**Electric fire monitor on a lift, for fire tankers**

**Who needs it and why**
- Tanker crews who fight fires from the cab.
- The monitor sinks into the bodywork for driving and rises for work.

**Performance**
- 30 l/s of water or foam at 0.8 MPa, working pressure up to 1.6 MPa.
- Pattern adjustable from solid jet to 90° fog.
- Pan: a full turn. Tilt: at least −15° to +75°. Both at 10°/s or faster.
- Lift: at least 220 mm, in 25 s or less. It moves with the water off, and must hold its height against full pressure.
- Every aiming axis and the lift can be worked by hand when power fails.
- A work lamp follows the jet.

**Size and mass**
- Lowered, with the barrel level: no more than 1,150 mm above the tanker's pad.
- The turning head stays within 600 mm of the pan axis.
- Dry mass no more than 90 kg.

**Fits to the tanker**
- Water pad: DN100 PN16, 180 mm bolt circle, tapped M16.
- 24 V DC: 15 A steady, 25 A at peaks. The supply may surge.
- Joystick panel with a stop button, which halts the main drives and shuts the water valve.

**Environment**
- Outdoors on a vehicle: road salt, foam agent, hosing down. Electrical housings to IP66.
- Wet gloves on every hand control.

**Making**
- 150 a year.
- The maker is a small machining and welding shop. Its gear hob feeds only straight across a wheel, and its press brake can't form deep channels.

## Design

**What the water does to the machine**

I start with the jet. At 0.8 MPa water leaves at √(2 × 800,000 / 1,000) = 40 m/s, so 30 l/s pushes back with 1.2 kN. At 1.6 MPa speed and flow both rise by √2, and the push is 2.4 kN. That force acts up to 1.1 m above the pad, and it sizes the column. It must not reach the aiming drives: a jet line only 100 mm beside the pan axis would put 240 N·m on them.

So the barrel's line crosses both aiming axes. The water climbs through the pan swivel, loops out to one side through three elbows, and returns through the tilt swivel into the barrel. A single side arm would be shorter, but it would offset the jet. The drives now carry only weight and friction. The tilt axis lies 150 mm ahead of the column, and with the pattern sleeve forward the nozzle sweeps a radius of 522 mm.

**A column that pressure tries to pull apart**

The lift is a sleeve on a 95 mm inner tube. If water filled the sleeve's 120 mm bore, 1.6 MPa would part the column with 18 kN. I hang a 76 mm dip tube from the sleeve's crown and let it slide through a seal in the piston. The pressure then acts on 4,536 mm², which gives 7.3 kN, and the sleeve stays dry.

A screw inside the waterway would pull on the centre line, but it would obstruct the flow and need a pressure seal. I put a Tr28×5 screw outside, 130 mm from the axis, and accept a couple of 7.3 kN × 0.13 m = 0.95 kN·m. With the barrel aimed 25° down, the recoil lifts the head as well; less the weight, the screw then holds 7.7 kN. The screw stands still, and a bronze worm wheel is its nut. The drive climbs with the sleeve, so its cables must follow. The thread's lead angle is 3.6°, so it holds without a brake at any friction above 0.06; greased bronze has about 0.1.

At full lift the two guides stand 248 mm apart. Jet and screw couple together load the lower one with (2.4 kN × 533 mm + 0.95 kN·m) / 248 mm = 9 kN with the barrel level, and with 9.3 kN when it aims 25° down. That is 3.9 MPa on its 25 mm acetal strip. The upper guide also takes the jet's own push, 11.5 kN in all, or 4.8 MPa on its 20 mm strip. The lower guide's force bends the joint between skirt and sleeve, 197 mm higher, with 1.8 kN·m. Eight M6 screws at 8.5 kN each nip the sleeve's lip there, and keep the joint shut to about 2.1 kN·m. At its foot the inner tube sees some 3.5 kN·m on 35,100 mm³, or 100 MPa; stainless 304 yields at about 200 MPa. Fatigue at the foot weld and the key slot is to be worked out.

The lift motor gives 0.64 N·m at 1,500 rpm. Through a 9.25:1 worm set at 70% and a screw at 30% that makes 1,550 N at 13.5 mm/s. The moving mass, about 60 kg, needs 600 N plus seal friction.

**Swivels that turn under thrust**

Each swivel carries the same 7.3 kN of water thrust. On a plain ring of 90 mm with a friction of 0.15 that costs 49 N·m, more than the drive's rating. I use two rows of 22 balls instead, fed through plugged holes. The balls are polyamide-imide, which is gentle on the hard-anodised races of the aluminium case. The price is a thin margin in the balls.

A 61:1 gearmotor gives 1.8 N·m at 102 rpm. Through a 50:1 worm at 40% that is 36 N·m at 12.2°/s. The barrel, about 8 kg at no more than 0.25 m, needs up to 20 N·m when level. The worm's lead angle of 4.8° holds the aim if friction stays above 0.08; grease can undercut that, so the hold is to be tested.

The aiming wheels carry 36 N·m / 62.5 mm = 576 N at the teeth, so I buy them throated. The lift's wheel carries only 85 N, so our own hob cuts it straight, and it is run in on its polished worm.

A fixed pin and stop can't allow more than a turn. In the pan swivel a loose dog runs in slots of both wheel and case, which gives ±185° between hard stops. On tilt a pin in the case's slot is enough.

**The nozzle**

A 60 mm baffle stands 4.2 mm off a 45° seat: 840 mm² × 40 m/s × 0.9 = 30 l/s. Shims under it trim the flow from 25 to 35 l/s. At 35 l/s the reaction reaches 2.4 kN at 1.37 MPa already, so that setting is limited to this pressure. A bought actuator slides the pattern sleeve 20 mm: forward for a jet, back for fog.

**Materials and making**

The waterway is stainless 304, against foam and salt, up to the nozzle, whose body is painted aluminium. Gear cases and lift housing are A356 investment castings, which save mass high up, and one case serves both swivels. At 150 a year there is no case for die casting or stamping, so tubes and caps are turned, the control box is milled from a block, and plates are laser-cut. The lamp's cage is two bent angles, because one channel is too deep for the brake. The tilt hood's arch is 108 mm deep, and how to form it is still to be settled. Each swivel lid is welded to its own elbow before its seal bore is finished; the remaining pipes follow.

I buy motors, actuator, bearings, balls, elbows, switches, seals, lamp and conduit fittings.

**Power and cables**

With everything at work the loads add up to 12 A. Current limits in the motor bridges hold the peak to about 20 A. The control board has four fused rails, and the supply is cut off above 32.8 V. The stop button drops the relays of the lift and aiming rails, and the valve, which shuts without current, hangs on the aiming rail.

A slip ring would allow endless panning, but one turn is enough, so the leads hang slack. The pan range is placed so that they meet the lift's switch holder only near its ends. A shrunk-on hose with a 2 mm wall covers each lead there, from its gland about 190 mm down.

**Assembly and service**

The skirt goes over the inner tube, then piston, sleeve and dip tube. The lift drive is built at the bench with its screw and bolted to two clamps on the sleeve. Each swivel gets its balls, wheel and worm before the loop's lids close it. The head sits on a DN65 PN16 flange and comes off with four studs. Motors, hood, box and nozzle follow.

**Check against the brief**

- Flow: 30 l/s by calculation, with 0.8 MPa at the nozzle; the discharge factor and the loss in the waterway are to be tested.
- Jet to 90° fog: the geometry allows it; the pattern is to be tested.
- 1.6 MPa: missed, and to be tested once the swivels and the skirt joint are stronger. I estimate 212 MPa in the worst ball against about 220 that the plastic stands. This is the weakest spot. It is too little for what holds the head under pressure: the swivels need hardened stainless balls on hardened race inserts, whose sizes and mass are to be worked out. The skirt joint has about an eighth in hand. Tightening by torque scatters more than that, so the joint must be made stronger, with screw heads that clear the lift drive; the lip's stress is to be worked out.
- Pan, a full turn: met, ±180°. The leads lean on the switch holder for about the last 15 to 20° at each end; wear there is to be watched. A supply lead worn through can start a fire, so all three have a protective hose where they touch. That only delays the wear: before release a guide must keep them clear. All fuses sit in the control box, so the buyer must be asked for one at the tanker's end of the lead.
- Tilt: met, −25° to +90°.
- Aiming speed: 12.2°/s by calculation; friction at full pressure is to be tested.
- Lift: travel met, 250 mm between switches. It takes 18.5 s by calculation; seal friction is to be tested. Height is held by the self-locking thread; creep under the jet's shaking is to be tested. The tanker's pressure switch bars the lift while the water is on.
- Hand drives: all three are there. Pan has a handle and the tilt knob has deep lobes, but the lift knob's lobes are only 2.2 mm deep, so its grip in wet gloves is to be tested; if it slips, the knob needs deeper lobes. The full lift takes 481 turns, so the worm also takes a cordless driver. Pan and tilt must drag their gearmotors round; that effort is to be tested.
- Lamp on the barrel: met.
- Lowered height: met, 1,027 mm at the lower switch.
- Swing: met, 522 mm.
- Mass: estimated at 70 to 80 kg, to be weighed.
- Tanker pad: the sizes fit. PN16 asks for eight studs, and all eight of the flange's holes have them; four would save about 0.6 kg, but leave out half the bolting. The pad's gasket isn't in the model yet and must be chosen; the joint's tightness at 1.6 MPa is to be tested.
- Current: met, 12 A of 15 A and 20 A of 25 A. Surge cut-off is to be tested.
- Stop button: provided for in the circuit, to be tested.
- IP66: to be tested.
- Salt and foam agent: to be tested; the mild steel clamps and brackets rely on their paint. Stainless 304 can pit in road salt, so 316 is to be considered.

**To be done next**

The model that follows has none of these yet, and all hold up its release:

1. Redesign both swivels' ball tracks.
2. Strengthen the skirt's fastening.
3. Add a guide that keeps the hanging leads clear of the switch holder.
4. Settle how the tilt hood is formed.
5. Choose the pad's gasket.

design.py (build123d, millimetres) builds the pieces and their assembly, and ends with product, the parts list, where each made piece names the folder of its shop programs. Its other words: bodies: what moves as one, the first standing still; joins: how the copies of a body hold; joints: a tree, each at 0 in the pose drawn; stops: copies that meet at the end of a range; couples: gears, screws, belts and cables; followers: pushed along until they touch; cables: drawn only; order: each copy with the way it comes from, and how far; show: about six seconds of the product at work; stands: false if it is held, hung or bolted down; mounted: what a wall, door or bench holds; pushed: stays until it is moved on; part_of: the larger machine; carries: the load of its use; yearly: how many are made in a year; spec: the ratings, loads, sizes and flows of such a product; drives: what moves each axis; tools: tool points with their payload. Part 1 of 4:

FILE: design.py
"""Electric fire monitor on a screw lift: lift, pan, tilt and spray pattern. Millimetres and degrees."""

import math
from collections import namedtuple
from copy import deepcopy

from build123d import *
from build123d.topology import SkipClean


# Axes
LIFT_TRAVEL = 130  # up and down from mid height
PAN_POSE, PAN_LIMIT, PAN_OVERRUN = 20, 180, 5  # the hard stops lie the overrun beyond each limit
PAN_MIDDLE = 90
TILT_POSE, TILT_DOWN, TILT_UP, TILT_OVERRUN = -20, -25, 90, 2  # from level
SPRAY_TRAVEL = 20
PAN_Z = 907  # middle of the pan wheel
TILT_X, TILT_Z = 150, 978  # tilt axis, ahead of the column and over the floor

# Fits and threads
SLIP, CLOSE, PRESS, FINE_EDGE, EDGE, LEAD_IN, SQUEEZE, CAST_R = 0.1, 0.05, 0.09, 0.3, 0.5, 1, 0.25, 2.5
PITCH = {3: 0.5, 4: 0.7, 5: 0.8, 6: 1, 8: 1.25, 10: 1.5, 12: 1.75, 16: 2}
CLEARANCE = {3: 3.4, 4: 4.5, 5: 5.5, 6: 6.6, 8: 9, 10: 11, 12: 13.5}
CONDUIT_THREAD, GLAND_THREAD, VENT_THREAD, SWITCH_GLAND_THREAD, FITTING_PITCH = 20, 16, 12, 8, 1.5
COLUMN_PITCH = 2

# Base: inlet flange DN100 PN16, GOST 33259
INLET_D, INLET_PCD, INLET_HOLES, INLET_FACE_D, FLANGE_HOLE = 215, 180, 8, 158, 18
INLET_FACE_Z, INLET_TOP, HUB_D, HUB_Z, HUB_LIP_D, HUB_TOP = 3, 20, 116, 30, 110, 37
WELD_ROOM = 7  # between the hub and the lowered wiper, for the inner tube's 5 mm fillet
STUD_D, STUD_WASHER, FLANGE_STUD_L = 16, (17, 30, 3), 80  # the bolting of both PN16 flanges
DECK_STUD_L = 50  # DIN 939: so much stands out of the tanker's tapped pad; the further 20 that are screwed into it lie under the floor
TUBE_D, TUBE_BORE, TUBE_FOOT, TUBE_TOP = 95, 83, 10, 584
KEY_ANGLE, KEY_Z, SLOT_W, SLOT_DEPTH = 245, 279, 12.2, 2.5
GUIDE_W, GUIDE_L, GUIDE_PLATE, GUIDE_PLATE_T, GUIDE_PITCH, SKIRT_FLAT = 12, 30, (58, 18), 4, 44, 56
PISTON_D, PISTON_FOOT, PISTON_TOP, PISTON_THREAD, PISTON_THREAD_Z = 119, 553, 596, 92, 563
RING_SEAT, RING_Z, RING_H, WEAR_T, PISTON_SEAL_Z, TUBE_SEAL_Z = 116.8, 565, 20, 1.5, 590, 558
DIP_D, DIP_BORE, DIP_FOOT, DIP_COLLAR_D, DIP_COLLAR_H = 76, 70, 448, 88, 5

# Sleeve, its guide skirt and the clamps for the lift drive
SLEEVE_D, SLEEVE_BORE, SLEEVE_FOOT, SLEEVE_TOP, SEAM_Z, SEAM_W, BREATHER_Z = 133, 120, 394, 728, 489, 1.2, 442
SKIRT_D, SKIRT_BORE, SKIRT_NECK, SKIRT_FLANGE_D, SKIRT_FLANGE_Z = 114, 96.4, 128, 152, 384
# The sleeve's lip is nipped between the skirt's flange and the lower clamp, by screws of class 80 at 8.5 kN each: the joint stays shut to 2.1 kN m
LIP_H, LIP_NIP, LIP_SEAT_D, SKIRT_SCREWS, SKIRT_PCD = 4, 0.1, 133.4, 8, 142
SKIRT_FOOT, SKIRT_TOP, NIPPLE_Z = HUB_TOP + WELD_ROOM + LIFT_TRAVEL, PISTON_FOOT - LIFT_TRAVEL, 218
BUSH_D, BUSH_Z, BUSH_H, WIPER_D, WIPER_H = 98.3, 185, 25, 104, 7
SKIRT_PIN_D, SKIRT_PIN_L, SKIRT_PIN_Z, SKIRT_SLOT_L = 6, 8, 409, 12  # under the lower clamp
SEAM_SCREW_ANGLE, SEAM_SCREW_Z = 280, 494
CROWN_D, CROWN_TOP, CROWN_NECK, CROWN_FLANGE_Z = 144, 732, 96, 752
CROWN_PILOT = SLEEVE_TOP - LIFT_TRAVEL - PISTON_TOP  # its face lands on the piston, as the lift's lower stop
CLAMP_BORE, CLAMP_D, CLAMP_H, CLAMP_GAP, CLAMP_PAD = 129, 153, 20, 1, 77.5
EAR_L, EAR_R, EAR_SCREW_R, CLAMP_Z = 19, 89, 82, (SLEEVE_FOOT + LIP_H, 701)
LUG_T, LUG_END, LUG_BOLT_R, LOWER_BOLT_Z, UPPER_BOLT_Z, LUG_MARGIN = 12, 103, 92, 412, (701, 721), 11

# Monitor flange DN65 PN16, EN 1092-1
MOUNT_D, MOUNT_PCD, MOUNT_FACE_D, MOUNT_FACE_H, MOUNT_BORE = 185, 145, 122, 2, 68
GASKET_Z, GASKET_T, MOUNT_TOP, MOUNT_HUB_D, MOUNT_HUB_H, NECK_D = 768, 2, 790, 104, 14, 80

# Lift screw Tr28x5, ISO 2904, and its cover
SCREW_R, SCREW_ANGLE = 130, 205
SCREW_D, SCREW_PITCH, SCREW_ROOT, NUT_BORE, NUT_ROOT, SCREW_PLAY = 28, 5, 22.5, 23, 28.5, 0.15
RELIEF_D, NUT_MOUTH = SCREW_ROOT - EDGE, NUT_ROOT + EDGE  # each thread ends in a 45 degree cone that runs past its root
FOOT_LUG_IN = 26  # over the flange from its rim
TANG_FOOT, TANG_TOP, TANG_T, FOOT_BOLT_Z, FOOT_LUG_T, THREAD_FOOT = 20, 66, 14, (32, 52), 6, 76
COLLAR_D, COLLAR_Z, COLLAR_H, COLLAR_SPIGOT, COLLAR_SEAT, COLLAR_WEB = 38, 526, 35, 20, 20, 7
COVER_D, COVER_WALL, COVER_TOP, COVER_CAP_T, BRACKET_T = 50, 3, 699, 4, 8
RIB_T, RIB_FOOT, RIB_H, RIB_ANGLES = 5, 25, 26, (120, 225, 295)
SENSOR_Z, HOLDER_D, HOLDER_NECK, HOLDER_FROM, HOLDER_STEP, HOLDER_TO = (401, 686), 32, 22, 20.5, 30, 78

# Worm sets, module 2.5
# The aiming wheels are throated, and come from a gear maker: form ZA, DIN 3975, whose module is axial, so that no helix counts in their size.
# The lift's wheel is hobbed straight across, without a throat, and is run in on its polished worm, then washed and greased
Gearing = namedtuple("Gearing", "teeth starts helix centres rear front")  # rear, front: ends of the worm tube
MODULE, PRESSURE_ANGLE, BACKLASH, WHEEL_W, WORM_L = 2.5, 20, 0.12, 18, 44
AIM, LIFT = Gearing(50, 1, 0, 77.5, 66, 68), Gearing(37, 4, 17.6, 65, 80, 78)
AIM_WHEEL_D = 132.5  # over the corners of its throat
WORM_NECK, JOURNAL_D, SEAL_SHAFT, TAIL_D, TAIL_L, STUB_D, STUB_L, FLAT = 22, 17, 15, 12, 20, 10, 12, 1
BEARING_D, BEARING_W, BEARING_RING, PILOT_L, BEARING_SHIM = 40, 12, 24.4, 4, 0.5  # 6203-2RS; the shim is chosen for 0.05 of end play
SEAL_D, SEAL_W, NECK_SEAL_GAP = 26, 7, 2
HEX_FLATS, HEX_DEPTH = 6, 8  # in each worm's tail, for a crank key or a cordless driver, ISO 2936

# Worm tubes and caps
WORM_TUBE_D, CAP_D, CAP_L, CAP_PCD, TUBE_COLLAR_L = 50, 56, 13, 48, 16

# Lift drive, measured from the middle of its wheel
LIFT_Z, DRUM_D, DRUM_BORE, DRUM_FOOT, DRUM_FLOOR, DRUM_TOP, DRUM_PCD, PLATE_T = 346, 128, 108, -34, -19, 26, 118, 10
THRUST_BORE, THRUST_D, THRUST_W, THRUST_Z, NUT_L, END_PLAY = 40, 60, 13, 10, 66, 0.2  # 51108
BELL_D, BELL_FROM, BELL_TO, BELL_PCD, LANTERN_T, LANTERN_NECK, LANTERN_BORE = 96, 48, 63, 80, 7, 50, 32
LIFT_MOTOR_X, LIFT_MOTOR_D, LIFT_MOTOR_L, LIFT_MOTOR_PCD, LIFT_MOTOR_PILOT = 140, 80, 135, 65, 50
LIFT_HOOD_D, LIFT_HOOD_WALL, LIFT_HOOD_FROM, LIFT_HOOD_END, LIFT_ELBOW_X, LIFT_ELBOW_ANGLE = 114, 2.5, 134.5, 323, 309, -22
DISC_T, CUP_L, CUP_LIP, CUP_BORE, TIE_PCD, HOOD_SEAL_X = 8, 34, 3, 86, 97, (137, 293)
HOOD_RELIEF_D, HOOD_RELIEF_X = 110, 298  # the seal slips past the elbow's hole unsqueezed
KNOB_D, KNOB_L, KNOB_NECK, SMALL_KNOB_D, SMALL_KNOB_L, SMALL_KNOB_HUB, HUB_SCREW_Z = 74, 50, 42, 44, 30, 24, 6
KNOB_HUB, KNOB_HUB_L, CLUTCH_D, CLUTCH_END, CLUTCH_HEAD, CLUTCH_TRAVEL, CLUTCH_DOG = 38, 10, 22, 24, 26, 3, 8
SMALL_KNOB_LOBES, SMALL_KNOB_FLUTE = 5, 7  # deep enough for a wet glove

# Swivel for pan and tilt, measured from the middle of its wheel
# At 16 bar, with the jet's 2400 N, the spigot shifts 0.28 of its 0.4 of room at the case's mouth, and 0.21 of 0.35 at the nose
BALL_D, BALLS, RACE_PCD, RACE_R, RACE_MOUTH, RACE_PLAY, RACE_Z, PLUG_ANGLE = 12.7, 22, 90, 6.55, 13.4, 0.02, (-27, -53), 90
RACE_SHIFT = (RACE_R - BALL_D / 2 - RACE_PLAY) * math.sin(math.radians(45))  # of each flank's centre from the ball's
PLUG_D, PLUG_FACE, PLUG_SEAT, PLUG_HEAD_D, PLUG_HEAD_H, PLUG_BOSS_D, PLUG_TOP_Z = 15, 0.5, 8.5, 18.8, 2, 8, 12  # outward from the balls' circle
PLUG_THREAD, PLUG_PITCH, PLUG_THREAD_L, PLUG_SCREW_L = 20, 1, 7, 8
SPIGOT_D, SPIGOT_BORE, WHEEL_SEAT, NOSE_D, NOSE_TOP, DIRT_SEAL_Z = 89.2, 68, 80, 76, 38.5, -63.5
SPIGOT_ROOT, WELD_NECK_D, WELD_NECK_TOP, PIPE_SOCKET = -86, 84, -70, 3  # the neck keeps the weld's heat from races and seal
CASE_D, CASE_BORE, CASE_FOOT, CASE_FLOOR, CASE_TOP, RACE_TUBE_D, CASE_MOUTH = 160, 137, -15, -10, 26, 124, -68
RACE_WALL = (RACE_TUBE_D - RACE_PCD) / 2
FRONT_COLLAR_D, PAD_L, PAD_W, PAD_H, PAD_PITCH = 62, 60, 18, 35.5, 40
LID_PCD, LID_BOLT_ANGLES = 148.5, (0, 50, 128, 152, 230, 310)  # clear of the worm and of both lids' elbows
LID_FOOT, LID_TOP, LID_SEAT, LID_HUB_D, CASE_SEAL_Z, NOSE_PLAY = 19, 36, 41, 87, 22.5, 0.7
GREASE_SEAL_Z, WEEP_Z, WEEP_W, WEEP_ROOT, LID_SEAL_Z = 26.5, 30.5, 2.5, 86, 35
WEEP_D, WEEP_MOUTH_Z, WEEP_ANGLE = 3.5, 28.7, 90  # it falls outward under the pan lid's elbow, and points straight down on the tilt lid
KEY_W, KEY_H, KEY_L, KEY_SUNK, KEYWAY_TO = 6, 4, 14, 2.5, 41.8  # DIN 6885-3
SNAP_ROOT, SNAP_D, SNAP_T, SEAT_TOP = 78.6, 85.4, 2, 14  # snap ring SW 80
GREASE_R, GREASE_ANGLE, GREASE_PIPE_D, GREASE_PIPE_L, GREASE_WAY = 57, 200, 12, 59, 3

# Hard stops: the case's floor and the wheel's underside each have a slot. The tilt wheel's pin runs in the case's slot;
# in the pan swivel a loose dog runs in both, which allows just over a turn.
STOP_R, STOP_D, STOP_PLAY, STOP_ANGLE, CASE_SLOT_DEPTH, WHEEL_SLOT_DEPTH, DOG_ARC, DOG_T = 52, 8, 0.3, 330, 4, 3.5, 16, 8
PIN_ANGLE, PIN_TOP, PAN_PIN_L, TILT_PIN_L = STOP_ANGLE - 180, 14.5, 16, 28  # the pin's top is the switches' target
PAN_STOP, TILT_STOPS = PAN_LIMIT + PAN_OVERRUN, (TILT_DOWN - TILT_OVERRUN, TILT_UP + TILT_OVERRUN)
PAN_STOPS = [PAN_MIDDLE - PAN_STOP, PAN_MIDDLE + PAN_STOP]
CASE_SWEEP = TILT_STOPS[1] - TILT_STOPS[0]
WHEEL_SWEEP = 2 * (PAN_STOP + DOG_ARC) - CASE_SWEEP
SWITCH_L, END_SWITCH_L, SWITCH_GAP, TRIP = 30, 35, 1, 4  # a switch trips at the pin's edge, TRIP degrees before its middle
SWITCH_R, SWITCH_TAIL = 54, 6  # the end switches stand a spanner's width off the lid's hub
SWITCH_FACE, SWITCH_ANGLES = PIN_TOP + SWITCH_GAP, [STOP_ANGLE + side * ((TILT_UP - TILT_DOWN) / 2 + TRIP) for side in (-1, 1)]

# Waterway: butt-weld elbows 76.1 x 3.6, EN 10253 type 2D
PIPE_D, PIPE_WALL, BEND_R = 76.1, 3.6, 63
TILT_Y, LOOP_Z = BEND_R - SPIGOT_ROOT, PAN_Z + LID_SEAT + BEND_R
LOOP_Y = TILT_Y + LID_SEAT
LOOP_SPAN, LOOP_FALL = math.hypot(TILT_X, LOOP_Z - TILT_Z), math.degrees(math.atan2(LOOP_Z - TILT_Z, TILT_X))

# Pan and tilt motors: 42 mm planetary gearmotors, measured along the worm from the wheel
MOTOR_X, MOTOR_D, MOTOR_L, GEARBOX_D, GEARBOX_L, MOTOR_PCD, MOTOR_PILOT, MOTOR_SHAFT, SHAFT_L = 98, 45, 124, 42, 46, 35, 25, 8, 20
ADAPTER_PCD, ADAPTER_STEP, ADAPTER_BORE, COUPLING_D = 53, 84, 24, 20
MOTOR_SOCKET, CAP_SOCKET_Z, CAP_FLAT_L, CAP_FLAT_DEPTH = (9, 10, 10), 26, 22, 2
CAN_D, CAN_WALL, PAN_CAN_END, TILT_CAN_END, CAN_SCREW_IN, CAN_SEAL_IN = 68, 2.5, 232, 190, 4.5, 4
CAN_CAP_D, CAN_CAP_L, CAN_CAP_SPIGOT, CAN_CAP_BORE, CAN_CAP_WALL, CAN_INLET_R, TILT_CAP_D, TILT_CAP_L = 82, 18, 14, 47, 8, 12, 72, 40
WHEEL_D, RIM_D, RIM_X, CRANK_R, CRANK_POSE, GRIP_D, GRIP_L, CRANK_D, CRANK_END = 96, 16, 145, 38, 315, 20, 50, 22, 118

# Control box and what hangs on it, in the head's frame
BOX_X, BOX_Z, BOX_W, BOX_H, BOX_DEPTH, BOX_WALL, BOX_R = -16, 895, 160, 120, 68, 5, 3
BOX_LID_T, POST, POST_INSET, POCKET_R, VENT_AT = 4, 12.5, 5.5, 6.5, (29, 20)
CORD_D, CORD_GROOVE_W, CORD_GROOVE_DEPTH = 2.5, 3, 1.75  # the lid lies on the rim, and squeezes a sponge cord by 30%
BOX_PLATE_T, BOX_PLATE_X, BOX_PLATE_Z, BOX_FIXINGS, EARTH_AT = 5, (-116, 60), (849, 923), (104, 50), (-107, 859)
BOARD_W, BOARD_H, BOARD_T, BOARD_CHAMFER, BOARD_FIXINGS, LEDGE_H, LEDGE = 144, 94, 1.6, 2, (134, 84), 7, 12
PLUGS = {"supply": (-54.5, -39), "panel": (-18.5, -40), "valve": (3, -40), "lift motor": (40, -39), "lift switches": (55, -39),
         "pan": (64, -16), "spray": (52, 6), "lamp": (52, 34), "tilt": (38, 39), "tilt switches": (-64, 24)}
GLAND_X, LIFT_OUTLET_X, FLOOR_ROW, BACK_ROW_Y = (-55, -19, 20), 56, 42, (36, 4)
FRONT_ROW, BACK_ROW, LEFT_ROW, SIDE_LOW, SIDE_HIGH, LEFT_HIGH = 50, 23, 32, -35, 10, 29
BLOCK_X, BLOCK_W, BLOCK_D, BLOCK_FOOT, BLOCK_TOP, BLOCK_WALL, BLOCK_FLOOR, BLOCK_LID_T, BLOCK_LEDGE = 190, 48, 44, 28, 77, 8, 4, 2, 18
BLOCK_GASKET_T = 1  # closed-cell EPDM sponge, soft enough for the thin lid and its two screws to squeeze it all round
ROOM_Y, ROOM_H, BLOCK_GLAND_Y, BLOCK_GLAND_Z, PRY_SLOT, PRY_SLOT_AT = 53, 28, 62.5, (11, 33), (14, 3), (-3, 72.5)
STRIP, STRIP_Y = (23, 14, 12), 50
SHELF_T, SHELF_BOLTS, SHELF_SCREWS, STAY_SCREW = 3, ((50, -199), (98, -170), (128, -160)), ((20, -160), (45, -160)), (154, -77.5)
HOOD_R, HOOD_T, HOOD_Z, HOOD_FOOT, HOOD_REAR, HOOD_FRONT, HOOD_PEAK = 60, 1.5, 1089, 1042, 120, 352, 400
SADDLE_T, SADDLE_L, SADDLE_W, SADDLE_INLET, SADDLE_THREAD_L, ACCESS_D = 5, 72, 119.2, (136, 41), 12, 12

# Barrel, measured from the tilt axis; nozzle thread G2 1/2, ISO 228
NOZZLE_THREAD, NOZZLE_PITCH, OUTLET_THREAD_X, OUTLET_NOSE_X, OUTLET_END, OUTLET_BORE = 75.18, 2.309, 149, 175, 186, 64
OUTLET_NOSE_D, NOZZLE_SEAL_X, RELIEF_X = 71, 181.5, (173, 178)  # it seals radially, so the nozzle may be set upright within a turn
LOCK_RING_D, LOCK_RING_X, VANE_T, VANE_X, VANE_L = 90, 151, 1.5, 72, 96
BODY_X, BODY_D, BODY_TAPER, BODY_WAIST, BODY_STEP, BARREL_D, BARREL_END = 162, 88, (195, 210), 80, 250, 70, 330
SPIDER_X, SPIDER_T, SPIDER_D, SPIDER_BORE, SPIDER_HUB, SPOKES, SPOKE_W, WINDOW_R = 191, 15, 63, 58, 18, 4, 4, 3.2
CLIP_ROOT, CLIP_BORE, CLIP_T = 64.2, 59.6, 1.5  # snap ring SB 63
BODY_BORE, SEAT_D, SEAT_R, STEM_D, STEM_TAIL, STEM_NOSE, BAFFLE_D, BAFFLE_X, BAFFLE_L = 50, 68, 8, 14, 29, 18, 60, 332, 8
# The baffle's rim stands 4.2 off the 45 degree seat: 840 mm2 x 40 m/s x 0.9 = 30 l/s at 8 bar; 25 l/s with no shim, 35 with two
SHIM_T, LEAST_GAP = 1, 3.5
STEM_REAR, STEM_FRONT = SPIDER_X + SPIDER_T, BARREL_END - 12
FOG_X, TEETH, TEETH_X, TEETH_GAP = BARREL_END, 18, 334, 8  # drawn back, the sleeve frees the 90 degree cone, and its teeth fill it
BARREL_SEAL_X, BARREL_PLAY, BODY_FLAT, FOOT_REAR, FOOT_SCREW_X, FOOT_SCREW_Y = (283, 298), 0.2, 38, 200, 217, 6.5
PATTERN_D, PATTERN_WAIST, PATTERN_CONE, PATTERN_CONE_D, PATTERN_SEAT, PATTERN_END = 84, (264, 271), 288, 104, 90, 341
HEAD_D, HEAD_LIP_D, HEAD_LIP_X, HEAD_END, HEAD_SCREW_X, HEAD_STEP_D, HEAD_STEP_X = 110, 113, 335, 348, 302, 106, 294
ROD_H, ROD_D, ROD_EYE_X, ROD_EYE_T, ROD_POST_D, PUSH_TUBE_D, PUSH_TUBE_END = 70, 12, 327, 10, 14, 24, 305
ACTUATOR_X, ACTUATOR_BOX, ACTUATOR_TOP, ACTUATOR_MOTOR_D, ACTUATOR_MOTOR_H, ACTUATOR_MOTOR_END = 238, (30, 44, 48), 99, 36, 76, 92
ACTUATOR_COVER, ACTUATOR_COVER_SCREWS, ACTUATOR_SEAMS = (40, 48, 4), (32, 40), (58, 78)
LAMP_PLATE_X, LAMP_PLATE_T, LAMP_Z, CAGE_W, CAGE_L, CAGE_T, WINDOW_D, LAMP_FIXINGS, LAMP_RIB_R = 136, 5, -108, 80, 93, 2, 62, (44, 34), 20
LAMP_D, LAMP_L, LAMP_GLAND_X, LAMP_SCREW_X, LAMP_SCREW_ANGLE = 68, 84, 52, 38, 60
CHEEK_GAP = 1  # the lamp's cage is two angles, as one channel is too deep for the brake

# Conduits and their fittings
CONDUIT_D, THIN_CONDUIT_D, FITTING_NUT_D, FITTING_BODY_D, FITTING_BORE = 21, 18.5, 28, 22, 15
ELBOW_OFFSET, FITTING_NUT, STRAIGHT_L, FITTING_THREAD_L = 22, (16, 32), 22, 7
LEAD_D, MOTOR_LEAD, MOTOR_WIRE, SWITCH_WIRE, POWER_CORE, SOCKET_D = 9, 6, 4, 3, 3, 10  # each gland closes on its own cable
HOSE_D = 13  # shrunk over each hanging lead, where it meets the upper switch holder
SADDLE_GLAND_H, SWITCH_GLAND_H, TWIN_PITCH, PANEL_SOCKET_H, PLUG_NUT_L = 15, 12, 6, 10, 6

X, Y, Z = Vector(1, 0, 0), Vector(0, 1, 0), Vector(0, 0, 1)
ALONG_X = Rot(0, 90, 0)  # lays a turned piece along +x
KEY_FLOOR = Plane(X * (WHEEL_SEAT / 2 - KEY_SUNK), x_dir=Z, z_dir=X)

# A drilled hole; with a pitch it is tapped to the diameter d. Blind holes end in the drill's point.
Drilling = namedtuple("Drilling", "at along d depth pitch blind sink", defaults=(0, False, 0))


def polar(r, angle, z=0):
    return Vector(r * math.cos(math.radians(angle)), r * math.sin(math.radians(angle)), z)


def ring_of(pcd, count, z=0, start=0, without=None):
    """Points on a bolt circle; the one at the angle `without` is left out."""
    return [polar(pcd / 2, a, z) for a in (start + 360 * k / count for k in range(count)) if a != without]


def corners(w, h, z=0):
    return [Vector(i * w / 2, j * h / 2, z) for i in (-1, 1) for j in (-1, 1)]


def on(frame, point):
    return (frame * Pos(point)).position


def way(frame, direction):
    return on(frame, direction) - frame.position


def facing(point, direction):
    """The place of a screw or fitting at point whose head looks along direction."""
    return Plane(point, z_dir=direction).location


def through(points, along, d, depth, sink=0):
    return [Drilling(Vector(p), along, d, depth, sink=sink) for p in points]


def tapped(points, along, d, depth, pitch=None, blind=True):
    return [Drilling(Vector(p), along, d, depth, pitch or PITCH[d], blind) for p in points]


def radial(r, z, angles, d, depth, pitch=0, blind=False):
    return [Drilling(polar(r, a, z), polar(-1, a), d, depth, pitch, blind) for a in angles]


def pilot_depth(hole):
    """A blind thread is drilled three pitches deeper."""
    return hole.depth + 3 * hole.pitch * hole.blind


def worm_frame(gearing):
    """Z runs along the worm toward the motor, and Y points at the wheel."""
    return Pos(0, -gearing.centres, 0) * ALONG_X


def tube_end(gearing, x, pcd, count, start=45):
    return [on(worm_frame(gearing), p) for p in ring_of(pcd, count, x, start)]


def wheel_d(gearing):
    return gearing.teeth * MODULE / math.cos(math.radians(gearing.helix))


def worm_d(gearing):
    return round(2 * gearing.centres - wheel_d(gearing), 1)


def worm_lead(gearing):
    return round(math.pi * wheel_d(gearing) / gearing.teeth * gearing.starts, 3)


def worm_flank(gearing):
    """The pressure angle in a plane through the worm's axis."""
    return round(math.degrees(math.atan(math.tan(math.radians(PRESSURE_ANGLE)) / math.cos(math.radians(gearing.helix)))))


def hex_pilot(gearing):
    return [Drilling(Z * (-gearing.rear - CAP_L - 1 - TAIL_L), Z, HEX_FLATS, HEX_DEPTH + 2, blind=True)]


# Holes
GEARMOTOR_SOCKET = Vector((MOTOR_SOCKET[0] - GEARBOX_D + 6) / 2, 0, MOTOR_L - MOTOR_SOCKET[2] / 2)
LIFT_MOTOR_SOCKET = polar(25, LIFT_ELBOW_ANGLE, LIFT_MOTOR_L - MOTOR_SOCKET[2] / 2)
BASE_HOLES = through(ring_of(INLET_PCD, INLET_HOLES, INLET_TOP), -Z, FLANGE_HOLE, INLET_TOP)
CROWN_HOLES = through(ring_of(MOUNT_PCD, 4, GASKET_Z - MOUNT_FACE_H, PAN_POSE), -Z, FLANGE_HOLE, GASKET_Z - MOUNT_FACE_H - CROWN_FLANGE_Z)
MOUNT_HOLES = through(ring_of(MOUNT_PCD, 4, GASKET_Z + GASKET_T + MOUNT_FACE_H, PAN_POSE), Z, FLANGE_HOLE, MOUNT_TOP - GASKET_Z - GASKET_T - MOUNT_FACE_H)
SLEEVE_HOLES = (radial(SLEEVE_D / 2, BREATHER_Z, [KEY_ANGLE], 6, 8, PITCH[6]) + radial(SLEEVE_D / 2, SEAM_SCREW_Z, [SEAM_SCREW_ANGLE], 3, 7, PITCH[3])
                + radial(CLAMP_BORE / 2, SKIRT_PIN_Z, [KEY_ANGLE], SKIRT_PIN_D + SLIP, 5))
SKIRT_SCREW_HOLES = through(ring_of(SKIRT_PCD, SKIRT_SCREWS, SKIRT_FLANGE_Z, SCREW_ANGLE - KEY_ANGLE + 180 / SKIRT_SCREWS), Z, CLEARANCE[6], CLAMP_Z[0] - SKIRT_FLANGE_Z)
CLAMP_HOLES = tapped([p for p in ring_of(SKIRT_PCD, SKIRT_SCREWS, 0, 180 / SKIRT_SCREWS) if p.X > 0], Z, 6, 13)
SKIRT_NIPPLE_HOLE = radial(SKIRT_D / 2, NIPPLE_Z, [0], 6, 9, PITCH[6])
KEY_SCREW_HOLES = tapped([(SKIRT_FLAT, 0, KEY_Z + s * GUIDE_PITCH / 2) for s in (-1, 1)], -X, 5, 8.5, blind=False)
GUIDE_HOLES = through([(s * GUIDE_PITCH / 2, 0, GUIDE_PLATE_T) for s in (-1, 1)], -Z, CLEARANCE[5], GUIDE_PLATE_T)
SPANNER_HOLES = [Drilling(p, -Z, 6, 5, blind=True) for p in ring_of(104, 2, PISTON_TOP, 60)]
EAR_HOLES = through([(EAR_L, s * EAR_SCREW_R, CLAMP_H / 2) for s in (-1, 1)], -X, CLEARANCE[6], EAR_L)
LOWER_LUG_HOLES = tapped([(LUG_BOLT_R, LOWER_BOLT_Z, LUG_T)], -Z, 12, LUG_T, blind=False)
UPPER_LUG_HOLES = tapped([(LUG_BOLT_R, z, LUG_T) for z in UPPER_BOLT_Z], -Z, 10, LUG_T, blind=False)
TANG_HOLES = through([(0, TANG_T / 2, z) for z in FOOT_BOLT_Z], -Y, 10.2, TANG_T)
SCREW_END_HOLE = tapped([(0, 0, COLLAR_Z + COLLAR_SEAT)], -Z, 8, 16)
COVER_HOLES = [hole for z in SENSOR_Z for hole in radial(COVER_D / 2, z, [180], HOLDER_NECK + 0.2, 8)]
DRUM_SCREWS = [polar(DRUM_PCD / 2, angle, DRUM_TOP) for angle in range(-30, 211, 40)]
DRUM_HOLES = through(DRUM_SCREWS, -Z, CLEARANCE[6], DRUM_TOP - DRUM_FOOT)
PLATE_HOLES = tapped(DRUM_SCREWS, Z, 6, PLATE_T, blind=False)
LIFT_REAR_HOLES = tapped(tube_end(LIFT, -LIFT.rear, CAP_PCD, 4), X, 4, 10)
BELL_HOLES = tapped(tube_end(LIFT, LIFT.front, BELL_PCD, 6, 30), -X, 6, 10.5)
LIFT_NIPPLE_HOLE = tapped([(-12, -LIFT.centres - WORM_TUBE_D / 2, 0)], Y, 6, 8, blind=False)
CAP_HOLES = through(ring_of(CAP_PCD, 4, CAP_L, 45), -Z, CLEARANCE[4], CAP_L)
LANTERN_HOLES = (through(ring_of(BELL_PCD, 6, LIFT.front, 30), Z, CLEARANCE[6], LANTERN_T)
                 + through(ring_of(LIFT_MOTOR_PCD, 4, LIFT_MOTOR_X, 0) + ring_of(TIE_PCD, 4, LIFT_MOTOR_X, 45), -Z, CLEARANCE[5], DISC_T))
LIFT_HOOD_HOLE = radial(LIFT_HOOD_D / 2, LIFT_ELBOW_X, [LIFT_ELBOW_ANGLE], CONDUIT_THREAD + 0.5, 5)
CUP_HOLES = (tapped(ring_of(TIE_PCD, 4, LIFT_HOOD_END - CUP_L, 45), Z, 5, 20)
             + radial(HOOD_RELIEF_D / 2, LIFT_ELBOW_X, [LIFT_ELBOW_ANGLE], CONDUIT_THREAD, 14.5, FITTING_PITCH))
LID_BOLTS = [polar(LID_PCD / 2, angle) for angle in LID_BOLT_ANGLES]
CASE_TOP_HOLES = tapped([p + Z * CASE_TOP for p in LID_BOLTS], -Z, 6, 12)
CASE_REAR_HOLES = tapped(tube_end(AIM, -AIM.rear, CAP_PCD, 4), X, 4, 10)
CASE_FRONT_HOLES = tapped(tube_end(AIM, AIM.front, ADAPTER_PCD, 4), -X, 4, 12)
PAD_HOLES = tapped([(s * PAD_PITCH / 2, -AIM.centres - PAD_H, 0) for s in (-1, 1)], Y, 6, PAD_H - BEARING_D / 2 + 1, blind=False)
PLUG_HOLES = [hole for z in RACE_Z for hole in radial(RACE_TUBE_D / 2, z, [PLUG_ANGLE], PLUG_THREAD, PLUG_THREAD_L, PLUG_PITCH)]
CASE_NIPPLE_HOLE = (radial(RACE_TUBE_D / 2, sum(RACE_Z) / 2, [180], 6, 6, PITCH[6], blind=True)
                    + radial(RACE_TUBE_D / 2, sum(RACE_Z) / 2, [180], GREASE_WAY, RACE_WALL + 1))
CASE_WALL_HOLE = radial(CASE_D / 2, 0, [0], 6, (CASE_D - CASE_BORE) / 2 + 0.5, PITCH[6])
SWITCH_SPOTS = [polar(SWITCH_R, angle) for angle in SWITCH_ANGLES]
LID_HOLES = (through([p + Z * LID_TOP for p in LID_BOLTS], -Z, CLEARANCE[6], LID_TOP - CASE_TOP)
             + tapped([p + Z * LID_TOP for p in SWITCH_SPOTS], -Z, 8, LID_TOP - LID_FOOT, 1, blind=False)
             + tapped([polar(GREASE_R, GREASE_ANGLE, LID_TOP)], -Z, 6, LID_TOP - LID_FOOT, blind=False))
WEEP_MOUTH, WEEP_END = polar(CASE_D / 2, WEEP_ANGLE, WEEP_MOUTH_Z), polar(WEEP_ROOT / 2 - 0.5, WEEP_ANGLE, WEEP_Z)
WEEP_HOLE = [Drilling(WEEP_MOUTH, (WEEP_END - WEEP_MOUTH).normalized(), WEEP_D, round((WEEP_END - WEEP_MOUTH).length), blind=True)]
GREASE_NIPPLE_HOLE = tapped([(0, 0, GREASE_PIPE_L)], -Z, 6, 7)
PIN_HOLE = through([polar(STOP_R, PIN_ANGLE, WHEEL_W / 2)], -Z, STOP_D, WHEEL_W)
CAN_SCREW_ANGLES = (20, 200)
ADAPTER_HOLES = (through(ring_of(ADAPTER_PCD, 4, MOTOR_X, 45), -Z, CLEARANCE[4], MOTOR_X - AIM.front)
                 + through(ring_of(MOTOR_PCD, 4, MOTOR_X, 0), -Z, CLEARANCE[4], MOTOR_X - AIM.front + PILOT_L)
                 + radial(CAN_D / 2 - CAN_WALL, ADAPTER_STEP + CAN_SCREW_IN, CAN_SCREW_ANGLES, 3, 4.5, PITCH[3], True))
MOTOR_SCREW_X = MOTOR_X - 7  # seat of the gearmotor's screws
MOTOR_SCREW_POCKETS = through(ring_of(MOTOR_PCD, 4, AIM.front - PILOT_L, 0), Z, 7.5, MOTOR_SCREW_X - AIM.front + PILOT_L)
CAP_SCREW_HOLES = radial(CAN_D / 2 - CAN_WALL, -CAN_SCREW_IN, CAN_SCREW_ANGLES, 3, 4.5, PITCH[3], True)
PAN_CAP_HOLES = CAP_SCREW_HOLES + tapped([(0, CAN_INLET_R, CAN_CAP_L)], -Z, CONDUIT_THREAD, CAN_CAP_WALL, FITTING_PITCH, blind=False)
TILT_CAP_HOLES = CAP_SCREW_HOLES + radial(TILT_CAP_D / 2 - CAP_FLAT_DEPTH, CAP_SOCKET_Z, [180], GLAND_THREAD, 12, FITTING_PITCH)
CRANK_HOLES = radial(CRANK_D / 2, AIM.rear + CAP_L + 1 + HUB_SCREW_Z, [0], 5, 6, PITCH[5])
CRANK_SOCKET = [Drilling(Z * (AIM.rear + CAP_L + 1), Z, TAIL_D, TAIL_L + 2, blind=True)]
SADDLE_X = HOOD_REAR + SADDLE_L / 2
SADDLE_HOLES = (through([(TILT_X + h.at.X - SADDLE_X, 0, 0) for h in PAD_HOLES], Z, CLEARANCE[6], SADDLE_T)
                + tapped([(SADDLE_INLET[0] - SADDLE_X, s * SADDLE_INLET[1], 0) for s in (1, -1)], Z, CONDUIT_THREAD, SADDLE_T, FITTING_PITCH, blind=False))
ACCESS_HOLES = through([(TILT_X + h.at.X, 0, HOOD_Z + HOOD_R + HOOD_T) for h in PAD_HOLES], -Z, ACCESS_D, 2 * HOOD_T)
CAGE_HOLES = through([(p.Y, p.X, 0) for p in corners(*LAMP_FIXINGS)], Z, CLEARANCE[6], CAGE_T)
BOX_LID_SCREWS = [Vector(i * (BOX_W / 2 - POST_INSET), j * (BOX_H / 2 - POST_INSET)) for i in (-1, 0, 1) for j in (-1, 1)]
BOX_BACK = -AIM.centres - PAD_H - BOX_PLATE_T
BOX_FIXING_SPOTS = [p - Y * 10 for p in corners(*BOX_FIXINGS)]
BOX_RIM_HOLES = tapped([p + Z * BOX_DEPTH for p in BOX_LID_SCREWS], -Z, 4, 10)
LEDGE_HOLES = tapped(corners(*BOARD_FIXINGS, BOX_WALL + LEDGE_H), -Z, 3, 7)
BOX_FLOOR_HOLES = through([p + Z * BOX_WALL for p in BOX_FIXING_SPOTS], -Z, CLEARANCE[5], BOX_WALL)
LEAD_HOLES = tapped([(x, -BOX_H / 2, FLOOR_ROW) for x in GLAND_X], Y, GLAND_THREAD, POST + 1, FITTING_PITCH, blind=False)
LIFT_OUTLET, PAN_OUTLET, TILT_OUTLET, SWITCH_OUTLET = (
    Drilling(Vector(at), along, CONDUIT_THREAD, POST + 1, FITTING_PITCH) for at, along in (
        ((LIFT_OUTLET_X, -BOX_H / 2, FLOOR_ROW), Y), ((BOX_W / 2, SIDE_LOW, FRONT_ROW), -X),
        ((BOX_W / 2, SIDE_HIGH, FRONT_ROW), -X), ((-BOX_W / 2, LEFT_HIGH, LEFT_ROW), X)))
LAMP_OUTLET, SPRAY_OUTLET = tapped([(BOX_W / 2, y, BACK_ROW) for y in BACK_ROW_Y], -X, CONDUIT_THREAD, POST, FITTING_PITCH, blind=False)
VENT_HOLE = tapped([(VENT_AT[0], -BOX_H / 2, VENT_AT[1])], Y, VENT_THREAD, POST + 1, FITTING_PITCH, blind=False)
SHELF_HOLES = tapped([(x - BOX_X, BOX_H / 2, BOX_BACK - y) for x, y in SHELF_SCREWS], -Y, 4, 6.5)
BOX_WALL_HOLES = [*LEAD_HOLES, LIFT_OUTLET, PAN_OUTLET, TILT_OUTLET, SWITCH_OUTLET, SPRAY_OUTLET, LAMP_OUTLET, *VENT_HOLE, *SHELF_HOLES]
BOX_LID_HOLES = through([p + Z * BOX_LID_T for p in BOX_LID_SCREWS], -Z, CLEARANCE[4], BOX_LID_T, sink=9)
BOX_PLATE_HOLES = (tapped([p + Vector(BOX_X, BOX_Z, BOX_PLATE_T) for p in BOX_FIXING_SPOTS] + [(*EARTH_AT, BOX_PLATE_T)], -Z, 5, BOX_PLATE_T, blind=False)
                   + through([(h.at.X, PAN_Z, BOX_PLATE_T) for h in PAD_HOLES], -Z, CLEARANCE[6], BOX_PLATE_T, sink=13.5))
BLOCK_MID = (BLOCK_FOOT + BLOCK_TOP) / 2
BLOCK_LID_SCREWS = [Vector(s * (BLOCK_W - BLOCK_WALL) / 2, BLOCK_MID - 3, BLOCK_D) for s in (-1, 1)]
STAY_Y = BOX_Z + BOX_H / 2 + SHELF_T - PAN_Z  # height of the block's ledge over the worm
BLOCK_HOLES = (tapped(BLOCK_LID_SCREWS, -Z, 3, 7)
               + tapped([(STAY_SCREW[0] - BLOCK_X, STAY_Y, BLOCK_D / 2)], -Y, 4, 8) + through([(0, BLOCK_FOOT, BLOCK_D / 2)], Y, 14, 16))
BLOCK_SEAT_HOLES = radial(CAN_D / 2, BLOCK_X, [180], 14, 4)
STRIP_HOLE = tapped([(0, STRIP_Y, BLOCK_FLOOR)], -Z, 3, BLOCK_FLOOR, blind=False)
BLOCK_GLAND_HOLES = tapped([(-BLOCK_W / 2, BLOCK_GLAND_Y, z) for z in BLOCK_GLAND_Z], X, SWITCH_GLAND_THREAD, BLOCK_WALL + POCKET_R, blind=False)
FOOT_HOLES = tapped([(-BODY_FLAT, side * FOOT_SCREW_Y, FOOT_SCREW_X) for side in (-1, 1)], X, 5, 7)
LOCK_RING_HOLES = radial(LOCK_RING_D / 2, (LOCK_RING_X + BODY_X) / 2, range(0, 360, 90), 5, 3.5, blind=True)  # for a pin spanner
LAMP_SIDE_HOLES = radial(LAMP_D / 2, LAMP_SCREW_X, [-LAMP_SCREW_ANGLE, LAMP_SCREW_ANGLE], 4, 8)
HEAD_SCREW_ANGLES = (30, 150, 270)
PATTERN_HOLES = radial(PATTERN_SEAT / 2, HEAD_SCREW_X, HEAD_SCREW_ANGLES, 4, 5, PITCH[4], True)
HEAD_HOLES = radial(HEAD_D / 2, HEAD_SCREW_X, HEAD_SCREW_ANGLES, CLEARANCE[4], 11) + radial(HEAD_D / 2, ROD_EYE_X, [180], 6, 11, PITCH[6])
BAFFLE_HOLES = [Drilling(p, -Z, 4, 4, blind=True) for p in ring_of(36, 2, BAFFLE_X + BAFFLE_L)]


def can_holes(end):
    return [hole for x in (ADAPTER_STEP + CAN_SCREW_IN, end - CAN_SCREW_IN) for hole in radial(CAN_D / 2, x, CAN_SCREW_ANGLES, CLEARANCE[3], 3)]


# Features that many pieces share

def half_section(steps):
    """Steps (d, z0, z1), or (d0, d1, z0, z1) for a taper, drawn out from the axis."""
    with BuildSketch(Plane.XZ) as sketch:
        for *d, z0, z1 in steps:
            Polygon(*dict.fromkeys([(0, z0), (d[0] / 2, z0), (d[-1] / 2, z1), (0, z1)]), align=None)
    return sketch.sketch


def turn(*steps, at=Location(), mode=Mode.ADD):
    revolve(at * half_section(steps), Axis(at.position, way(at, Z)), mode=mode)


def bore(*steps, at=Location()):
    turn(*steps, at=at, mode=Mode.SUBTRACT)


def groove(root_d, open_d, z0, z1):
    with BuildSketch(Plane.XZ) as sketch:
        with Locations(((root_d + open_d) / 4, (z0 + z1) / 2)):
            Rectangle(abs(open_d - root_d) / 2, z1 - z0)
    revolve(sketch.sketch, Axis.Z, mode=Mode.SUBTRACT)


def gland_root(sealed_d, cord, inside=False):
    """Root of an O-ring groove that squeezes the cord by a fifth against sealed_d."""
    return round(sealed_d + 1.6 * cord * (1 if inside else -1), 1)


def seal_room(sealed_d, cord, z, inside=False):
    return gland_root(sealed_d, cord, inside), sealed_d, z - cord / 2 - 0.45, z + cord / 2 + 0.45


def seal_groove(sealed_d, cord, z, inside=False):
    groove(*seal_room(sealed_d, cord, z, inside))


def race_section():
    """Pointed arches that hug the ball, which bears on their flanks at 45 degrees."""
    with BuildSketch() as arch:
        Circle(RACE_R)
        for centre in corners(2 * RACE_SHIFT, 2 * RACE_SHIFT):
            with Locations(centre):
                Circle(RACE_R, mode=Mode.INTERSECT)
    return arch.sketch


def ball_races(land_d, side):
    """Cut outward (side 1) or inward from a land, with chamfered lips."""
    with BuildSketch() as arch:
        add(race_section())
        land, lip = (land_d - RACE_PCD) / 2, RACE_MOUTH / 2
        Polygon((land - side, -lip - 1), (land + side, 1 - lip), (land + side, lip - 1), (land - side, lip + 1), align=None)
    for z in RACE_Z:
        revolve(Plane.XZ * Pos(RACE_PCD / 2, z) * arch.sketch, Axis.Z, mode=Mode.SUBTRACT)


def stop_arc(sweep, play=0):
    """The outline of the dog, or, with play, of a slot in which the pin travels so many degrees."""
    arc = sweep - 2 * math.degrees(play / STOP_R)
    with BuildSketch() as sketch:
        SlotArc(Edge.make_circle(STOP_R, start_angle=STOP_ANGLE - arc / 2, end_angle=STOP_ANGLE + arc / 2), STOP_D + 2 * play)
    return sketch.sketch


def rims(*places):
    """The circular edges at (diameter, z)."""
    return [e for e in edges().filter_by(GeomType.CIRCLE) for d, z in places if abs(2 * e.radius - d) < 0.01 and (e.arc_center - Z * z).length < 0.01]


def break_rims(size, *places):
    chamfer(rims(*places), size)


def drill(holes):
    for hole in holes:
        core, deep = hole.d - hole.pitch, pilot_depth(hole)
        steps = [(hole.d, 0, hole.depth), (core, 0, deep)]
        steps += [(core, 0, deep, deep + 0.3 * core)] * hole.blind + [(hole.sink, hole.d, 0, (hole.sink - hole.d) / 2)] * bool(hole.sink)
        bore(*steps, at=facing(hole.at, hole.along))


def flat_on(d, z0, z1, depth=FLAT, angle=0):
    with Locations(Rot(0, 0, angle) * Pos(d - depth, 0, (z0 + z1) / 2)):
        Box(d, 2 * d, z1 - z0, mode=Mode.SUBTRACT)


def plate(thickness, outline, holes=()):
    """A flat piece from its outline, with holes (d, x, y)."""
    with BuildPart() as part:
        with BuildSketch():
            Polygon(*outline, align=None)
            for d, *centre in holes:
                with Locations(tuple(centre)):
                    Circle(d / 2, mode=Mode.SUBTRACT)
        extrude(amount=thickness, dir=Z)
    return part.part


def tube(d, wall, z0, z1, holes=()):
    with BuildPart() as part:
        turn((d, z0, z1))
        bore((d - 2 * wall, z0, z1))
        drill(holes)
    return part.part


def flank_gap(root_d, d, root_w, flank):
    """Width of a groove with straight flanks at the diameter d."""
    return root_w + abs(d - root_d) * math.tan(math.radians(flank))


def cut_helix(root_d, open_d, root_w, flank, lead, starts, z0, z1, lip_d=None):
    """A right-hand groove with straight flanks, which flare at 45 degrees from lip_d on; at z = 0 its middle lies on +x."""
    widths = {d: flank_gap(root_d, d, root_w, flank) for d in (root_d, lip_d or open_d)}
    if lip_d:
        widths[open_d] = flank_gap(lip_d, open_d, widths[lip_d], 45)
    with BuildSketch(Plane.XZ) as section:
        Polygon(*[(d / 2, -w / 2) for d, w in widths.items()], *[(d / 2, w / 2) for d, w in reversed(widths.items())], align=None)
    one_turn = Solid.sweep(section.sketch.face(), Wire([Edge.make_helix(lead, lead, root_d / 2)]), is_frenet=True)
    for start in range(starts):
        for k in range(math.floor(z0 / lead), math.ceil(z1 / lead)):
            add(Pos(0, 0, k * lead) * Rot(0, 0, 360 * start / starts) * one_turn, mode=Mode.SUBTRACT, clean=False)


def toothed_rim(gearing):
    """Involute teeth with a right-hand helix; at z = 0 a tooth stands on +x."""
    r = wheel_d(gearing) / 2
    slope = math.atan(math.tan(math.radians(PRESSURE_ANGLE)) / math.cos(math.radians(gearing.helix)))
    base, root, tip = r * math.cos(slope), r - 1.25 * MODULE, r + MODULE
    involute = lambda a: math.tan(a) - a
    half = lambda at: math.degrees(math.pi / 2 / gearing.teeth - BACKLASH / 2 / r + involute(slope) - involute(math.acos(min(base / at, 1))))
    twist = math.degrees(WHEEL_W * math.tan(math.radians(gearing.helix)) / r)
    radii, step, z = [root + (tip - root) * k / 4 for k in range(5)], 360 / gearing.teeth, -WHEEL_W / 2
    outline = []
    for middle in (k * step - twist / 2 for k in range(gearing.teeth)):
        rise, fall = ([polar(at, middle + side * half(at), z) for at in radii] for side in (-1, 1))
        outline += [Edge.make_spline(rise), Edge.make_three_point_arc(rise[-1], polar(tip, middle, z), fall[-1]), Edge.make_spline(fall[::-1]),
                    Edge.make_three_point_arc(fall[0], polar(root, middle + step / 2, z), polar(root, middle + step - half(root), z))]
    return Solid.extrude_linear_with_rotation(Face(Wire(outline)), (0, 0, z), Z * WHEEL_W, twist)


def throated_gap(gearing):
    """What the worm sweeps out of its wheel, lofted through slices across the face; at z = 0 its middle lies on +x."""
    r, worm_r, screw = wheel_d(gearing) / 2, worm_d(gearing) / 2, worm_lead(gearing) / 2 / math.pi
    slope, half = math.tan(math.radians(PRESSURE_ANGLE)), (math.pi * MODULE + BACKLASH) / 4

    def touched(reach, z, side):
        """Where the worm's flank, so far from its axis toward the wheel's, meets the wheel."""
        radius = math.hypot(reach, z)
        along = screw * math.atan2(z, reach) + side * (half - (radius - worm_r) * slope)
        lag = (reach - worm_r) / (screw * z / radius ** 2 + side * slope * reach / radius)
        return Vector(gearing.centres - reach, lag, z).rotate(Axis.Z, math.degrees((along - lag) / r))

    slices = []
    for z in (k * (WHEEL_W + 2) / 4 for k in range(-2, 3)):
        deep, shallow = math.sqrt((worm_r + 1.1 * MODULE) ** 2 - z ** 2), worm_r - 1.4 * MODULE
        flanks = [[touched(deep + (shallow - deep) * k / 5, z, side) for k in range(6)] for side in (-1, 1)]
        roots = [polar(gearing.centres - deep - 0.15 * MODULE, math.degrees(math.atan2(flank[0].Y, flank[0].X)), z) for flank in flanks]
        slices.append(Wire([Edge.make_spline(flanks[0][::-1]), *Wire.make_polygon([flanks[0][0], *roots, flanks[1][0]], close=False).edges(),
                            Edge.make_spline(flanks[1]), Edge.make_line(flanks[1][-1], flanks[0][-1])]))
    return Solid.make_loft(slices)

# Base

def make_base_flange():
    with BuildPart() as part:
        turn((INLET_FACE_D, 0, INLET_FACE_Z), (INLET_D, INLET_FACE_Z, INLET_TOP), (HUB_D, INLET_TOP, HUB_Z), (HUB_LIP_D, HUB_Z, HUB_TOP))
        bore((TUBE_BORE, 0, TUBE_FOOT), (TUBE_D + 3 * SLIP, TUBE_FOOT, HUB_TOP))
        break_rims(LEAD_IN, (INLET_D, INLET_FACE_Z), (INLET_D, INLET_TOP), (HUB_D, HUB_Z), (TUBE_D + 3 * SLIP, HUB_TOP))
        fillet(rims((HUB_D, INLET_TOP)), CAST_R)
        fillet(rims((INLET_FACE_D, INLET_FACE_Z), (HUB_LIP_D, HUB_Z)), LEAD_IN)
        drill(BASE_HOLES)
    return part.part


def key_slot():
    with BuildSketch(Plane((TUBE_D / 2, 0, KEY_Z), x_dir=Z, z_dir=X)) as sketch:
        SlotOverall(2 * LIFT_TRAVEL + GUIDE_L + 2, SLOT_W)
    return sketch.sketch


def make_inner_tube():
    with BuildPart() as part:
        turn((TUBE_D, TUBE_FOOT, PISTON_THREAD_Z), (PISTON_THREAD, PISTON_THREAD_Z, TUBE_TOP))
        bore((TUBE_BORE, TUBE_FOOT, TUBE_TOP))
        break_rims(LEAD_IN, (TUBE_D, PISTON_THREAD_Z), (PISTON_THREAD, TUBE_TOP))
        groove(PISTON_THREAD - 3, PISTON_THREAD, PISTON_THREAD_Z, PISTON_THREAD_Z + 4)
        extrude(key_slot(), -SLOT_DEPTH, mode=Mode.SUBTRACT)
    return part.part


def make_foot_lug():
    rim, out = INLET_D / 2, SCREW_R + 17
    outline = [(rim - FOOT_LUG_IN, INLET_TOP), (rim, INLET_TOP), (rim, 8), (SCREW_R, 10), (out, 24), (out, TANG_TOP), (SCREW_R - 16, TANG_TOP),
        (rim - FOOT_LUG_IN, 28)]
    return plate(FOOT_LUG_T, outline, [(10.4, SCREW_R, z) for z in FOOT_BOLT_Z])


def make_piston():
    """It guides the sleeve outside, and seals on the dip tube inside."""
    with BuildPart() as part:
        turn((PISTON_D, PISTON_FOOT, PISTON_TOP))
        bore((TUBE_D + 2 * SLIP, PISTON_FOOT, PISTON_THREAD_Z + 1), (PISTON_THREAD, PISTON_THREAD_Z, TUBE_TOP), (DIP_D + 4 * SLIP, TUBE_TOP, PISTON_TOP))
        break_rims(LEAD_IN, (PISTON_D, PISTON_FOOT), (PISTON_D, PISTON_TOP), (TUBE_D + 2 * SLIP, PISTON_FOOT), (DIP_D + 4 * SLIP, PISTON_TOP))
        groove(PISTON_THREAD + 1, PISTON_THREAD, TUBE_TOP - 5, TUBE_TOP)
        groove(RING_SEAT, PISTON_D, RING_Z, RING_Z + RING_H + 2 * SLIP)
        seal_groove(DIP_D, 3.5, PISTON_SEAL_Z, inside=True)
        seal_groove(TUBE_D, 3, TUBE_SEAL_Z, inside=True)
        drill(SPANNER_HOLES)
    return part.part


def screw_groove_w(root_d):
    """Width of the trapezoidal thread's groove at its root, half of the play included."""
    return SCREW_PITCH / 2 + SCREW_PLAY - abs(SCREW_D - SCREW_PITCH / 2 - root_d) * math.tan(math.radians(15))


def thread_cones():
    """What is turned off the screw at both ends of its thread, so that no turn runs out in a feather."""
    with BuildSketch(Plane.XZ) as sketch:
        for d, z, inward in ((RELIEF_D, THREAD_FOOT, 1), (COLLAR_SPIGOT - SLIP, COLLAR_Z, -1)):
            Polygon((d / 2, z), (SCREW_D, z), (SCREW_D, z + inward * (SCREW_D - d / 2)), align=None)
    return sketch.sketch


def lift_screw_blank():
    with BuildPart() as part:
        turn((SCREW_D, TANG_FOOT, COLLAR_Z), (COLLAR_SPIGOT - SLIP, COLLAR_Z, SCREW_END_HOLE[0].at.Z))
        break_rims(LEAD_IN, (SCREW_D, TANG_FOOT), (COLLAR_SPIGOT - SLIP, SCREW_END_HOLE[0].at.Z))
        groove(RELIEF_D, SCREW_D, TANG_TOP, THREAD_FOOT)
        revolve(thread_cones(), Axis.Z, mode=Mode.SUBTRACT)
    return part.part


def make_lift_screw():
    """Its thread lies open to the hand, so both edges of the crest are broken."""
    run = 5 * SCREW_PITCH
    with SkipClean():
        with BuildPart() as five_turns:
            turn((SCREW_D, 0, run))
            cut_helix(SCREW_ROOT, SCREW_D + 1, screw_groove_w(SCREW_ROOT), 15, SCREW_PITCH, 1, -SCREW_PITCH, run + SCREW_PITCH, SCREW_D - 2 * FINE_EDGE)
        lengths = [Pos(0, 0, z) * Rot(0, 0, 360 * z / SCREW_PITCH % 360) * deepcopy(five_turns.solid()) for z in range(THREAD_FOOT, COLLAR_Z, run)]
        with BuildPart() as threaded:
            add(lengths[0].fuse(*lengths[1:], glue=True), clean=False)
            revolve(thread_cones(), Axis.Z, mode=Mode.SUBTRACT, clean=False)
    with BuildPart() as part:
        add(lift_screw_blank())
        bore((2 * SCREW_D, THREAD_FOOT, COLLAR_Z))
        for side in (90, 270):
            flat_on(SCREW_D, TANG_FOOT, TANG_TOP, (SCREW_D - TANG_T) / 2 + SLIP, side)
        drill(TANG_HOLES + SCREW_END_HOLE)
        with SkipClean():
            add(threaded.part, clean=False)
    return part.part


def make_stop_collar():
    """It seats on the screw's end face. The lift switches see it; with the drive off the column, it keeps the screw in its nut."""
    with BuildPart() as part:
        turn((COLLAR_D, 0, COLLAR_H))
        bore((COLLAR_SPIGOT, 0, COLLAR_SEAT), (CLEARANCE[8], 0, COLLAR_H), (COLLAR_SPIGOT, COLLAR_SEAT + COLLAR_WEB, COLLAR_H))
        break_rims(EDGE, (COLLAR_D, 0), (COLLAR_D, COLLAR_H), (COLLAR_SPIGOT, 0))
    return part.part


# Sleeve

def make_sleeve():
    with BuildPart() as part:
        turn((SLEEVE_D, SLEEVE_FOOT, SLEEVE_TOP))
        bore((SLEEVE_BORE, SLEEVE_FOOT, SLEEVE_TOP))
        break_rims(LEAD_IN, (SLEEVE_BORE, SLEEVE_FOOT))
        for z in CLAMP_Z:
            groove(CLAMP_BORE, SLEEVE_D, z, z + CLAMP_H + LEAD_IN)
        groove(SLEEVE_D - 1, SLEEVE_D, SEAM_Z, SEAM_Z + SEAM_W)
        break_rims(FINE_EDGE, *[(SLEEVE_D, z) for z in (SEAM_Z, SEAM_Z + SEAM_W, CLAMP_Z[1], *(z + CLAMP_H + LEAD_IN for z in CLAMP_Z))])
        drill(SLEEVE_HOLES)
    return part.part


def make_sleeve_crown():
    with BuildPart() as part:
        face = GASKET_Z - MOUNT_FACE_H
        turn((SLEEVE_BORE - 3 * SLIP, SLEEVE_TOP - CROWN_PILOT, SLEEVE_TOP), (CROWN_D, SLEEVE_TOP, CROWN_TOP), (CROWN_NECK, CROWN_TOP, CROWN_FLANGE_Z),
             (MOUNT_D, CROWN_FLANGE_Z, face), (MOUNT_FACE_D, face, GASKET_Z))
        bore((DIP_D + 1.5, SLEEVE_TOP - CROWN_PILOT, GASKET_Z), (DIP_COLLAR_D + 1, GASKET_Z - DIP_COLLAR_H, GASKET_Z))
        break_rims(LEAD_IN, (MOUNT_D, CROWN_FLANGE_Z), (MOUNT_D, face))
        fillet(rims((CROWN_NECK, CROWN_TOP), (CROWN_NECK, CROWN_FLANGE_Z)), CAST_R)
        fillet(rims((MOUNT_FACE_D, face)), LEAD_IN)
        drill(CROWN_HOLES)
    return part.part


def make_dip_tube():
    """It carries the water past the sleeve, so that 16 bar part the column with only 7.3 kN. The flange gasket seals on its collar."""
    with BuildPart() as part:
        turn((DIP_D, DIP_FOOT, GASKET_Z), (DIP_COLLAR_D, GASKET_Z - DIP_COLLAR_H, GASKET_Z))
        bore((DIP_BORE, DIP_FOOT, GASKET_Z))
        break_rims(1.5, (DIP_D, DIP_FOOT))
        break_rims(EDGE, (DIP_COLLAR_D, GASKET_Z - DIP_COLLAR_H))
    return part.part


def key_window():
    with BuildSketch(Plane((SKIRT_FLAT, 0, KEY_Z), x_dir=Z, z_dir=X)) as sketch:
        SlotOverall(GUIDE_L + 2 * SLIP, SLOT_W)
    return sketch.sketch


def skirt_slot():
    """The sleeve's pin stands in it, clear of both ends, and clocks the head to the guide key."""
    with BuildSketch(Plane((CLAMP_BORE / 2 - SKIRT_PIN_L - 2 * SLIP, 0, SKIRT_PIN_Z), x_dir=Z, z_dir=X)) as sketch:
        SlotOverall(SKIRT_SLOT_L, SKIRT_PIN_D + SLIP)
    return sketch.sketch
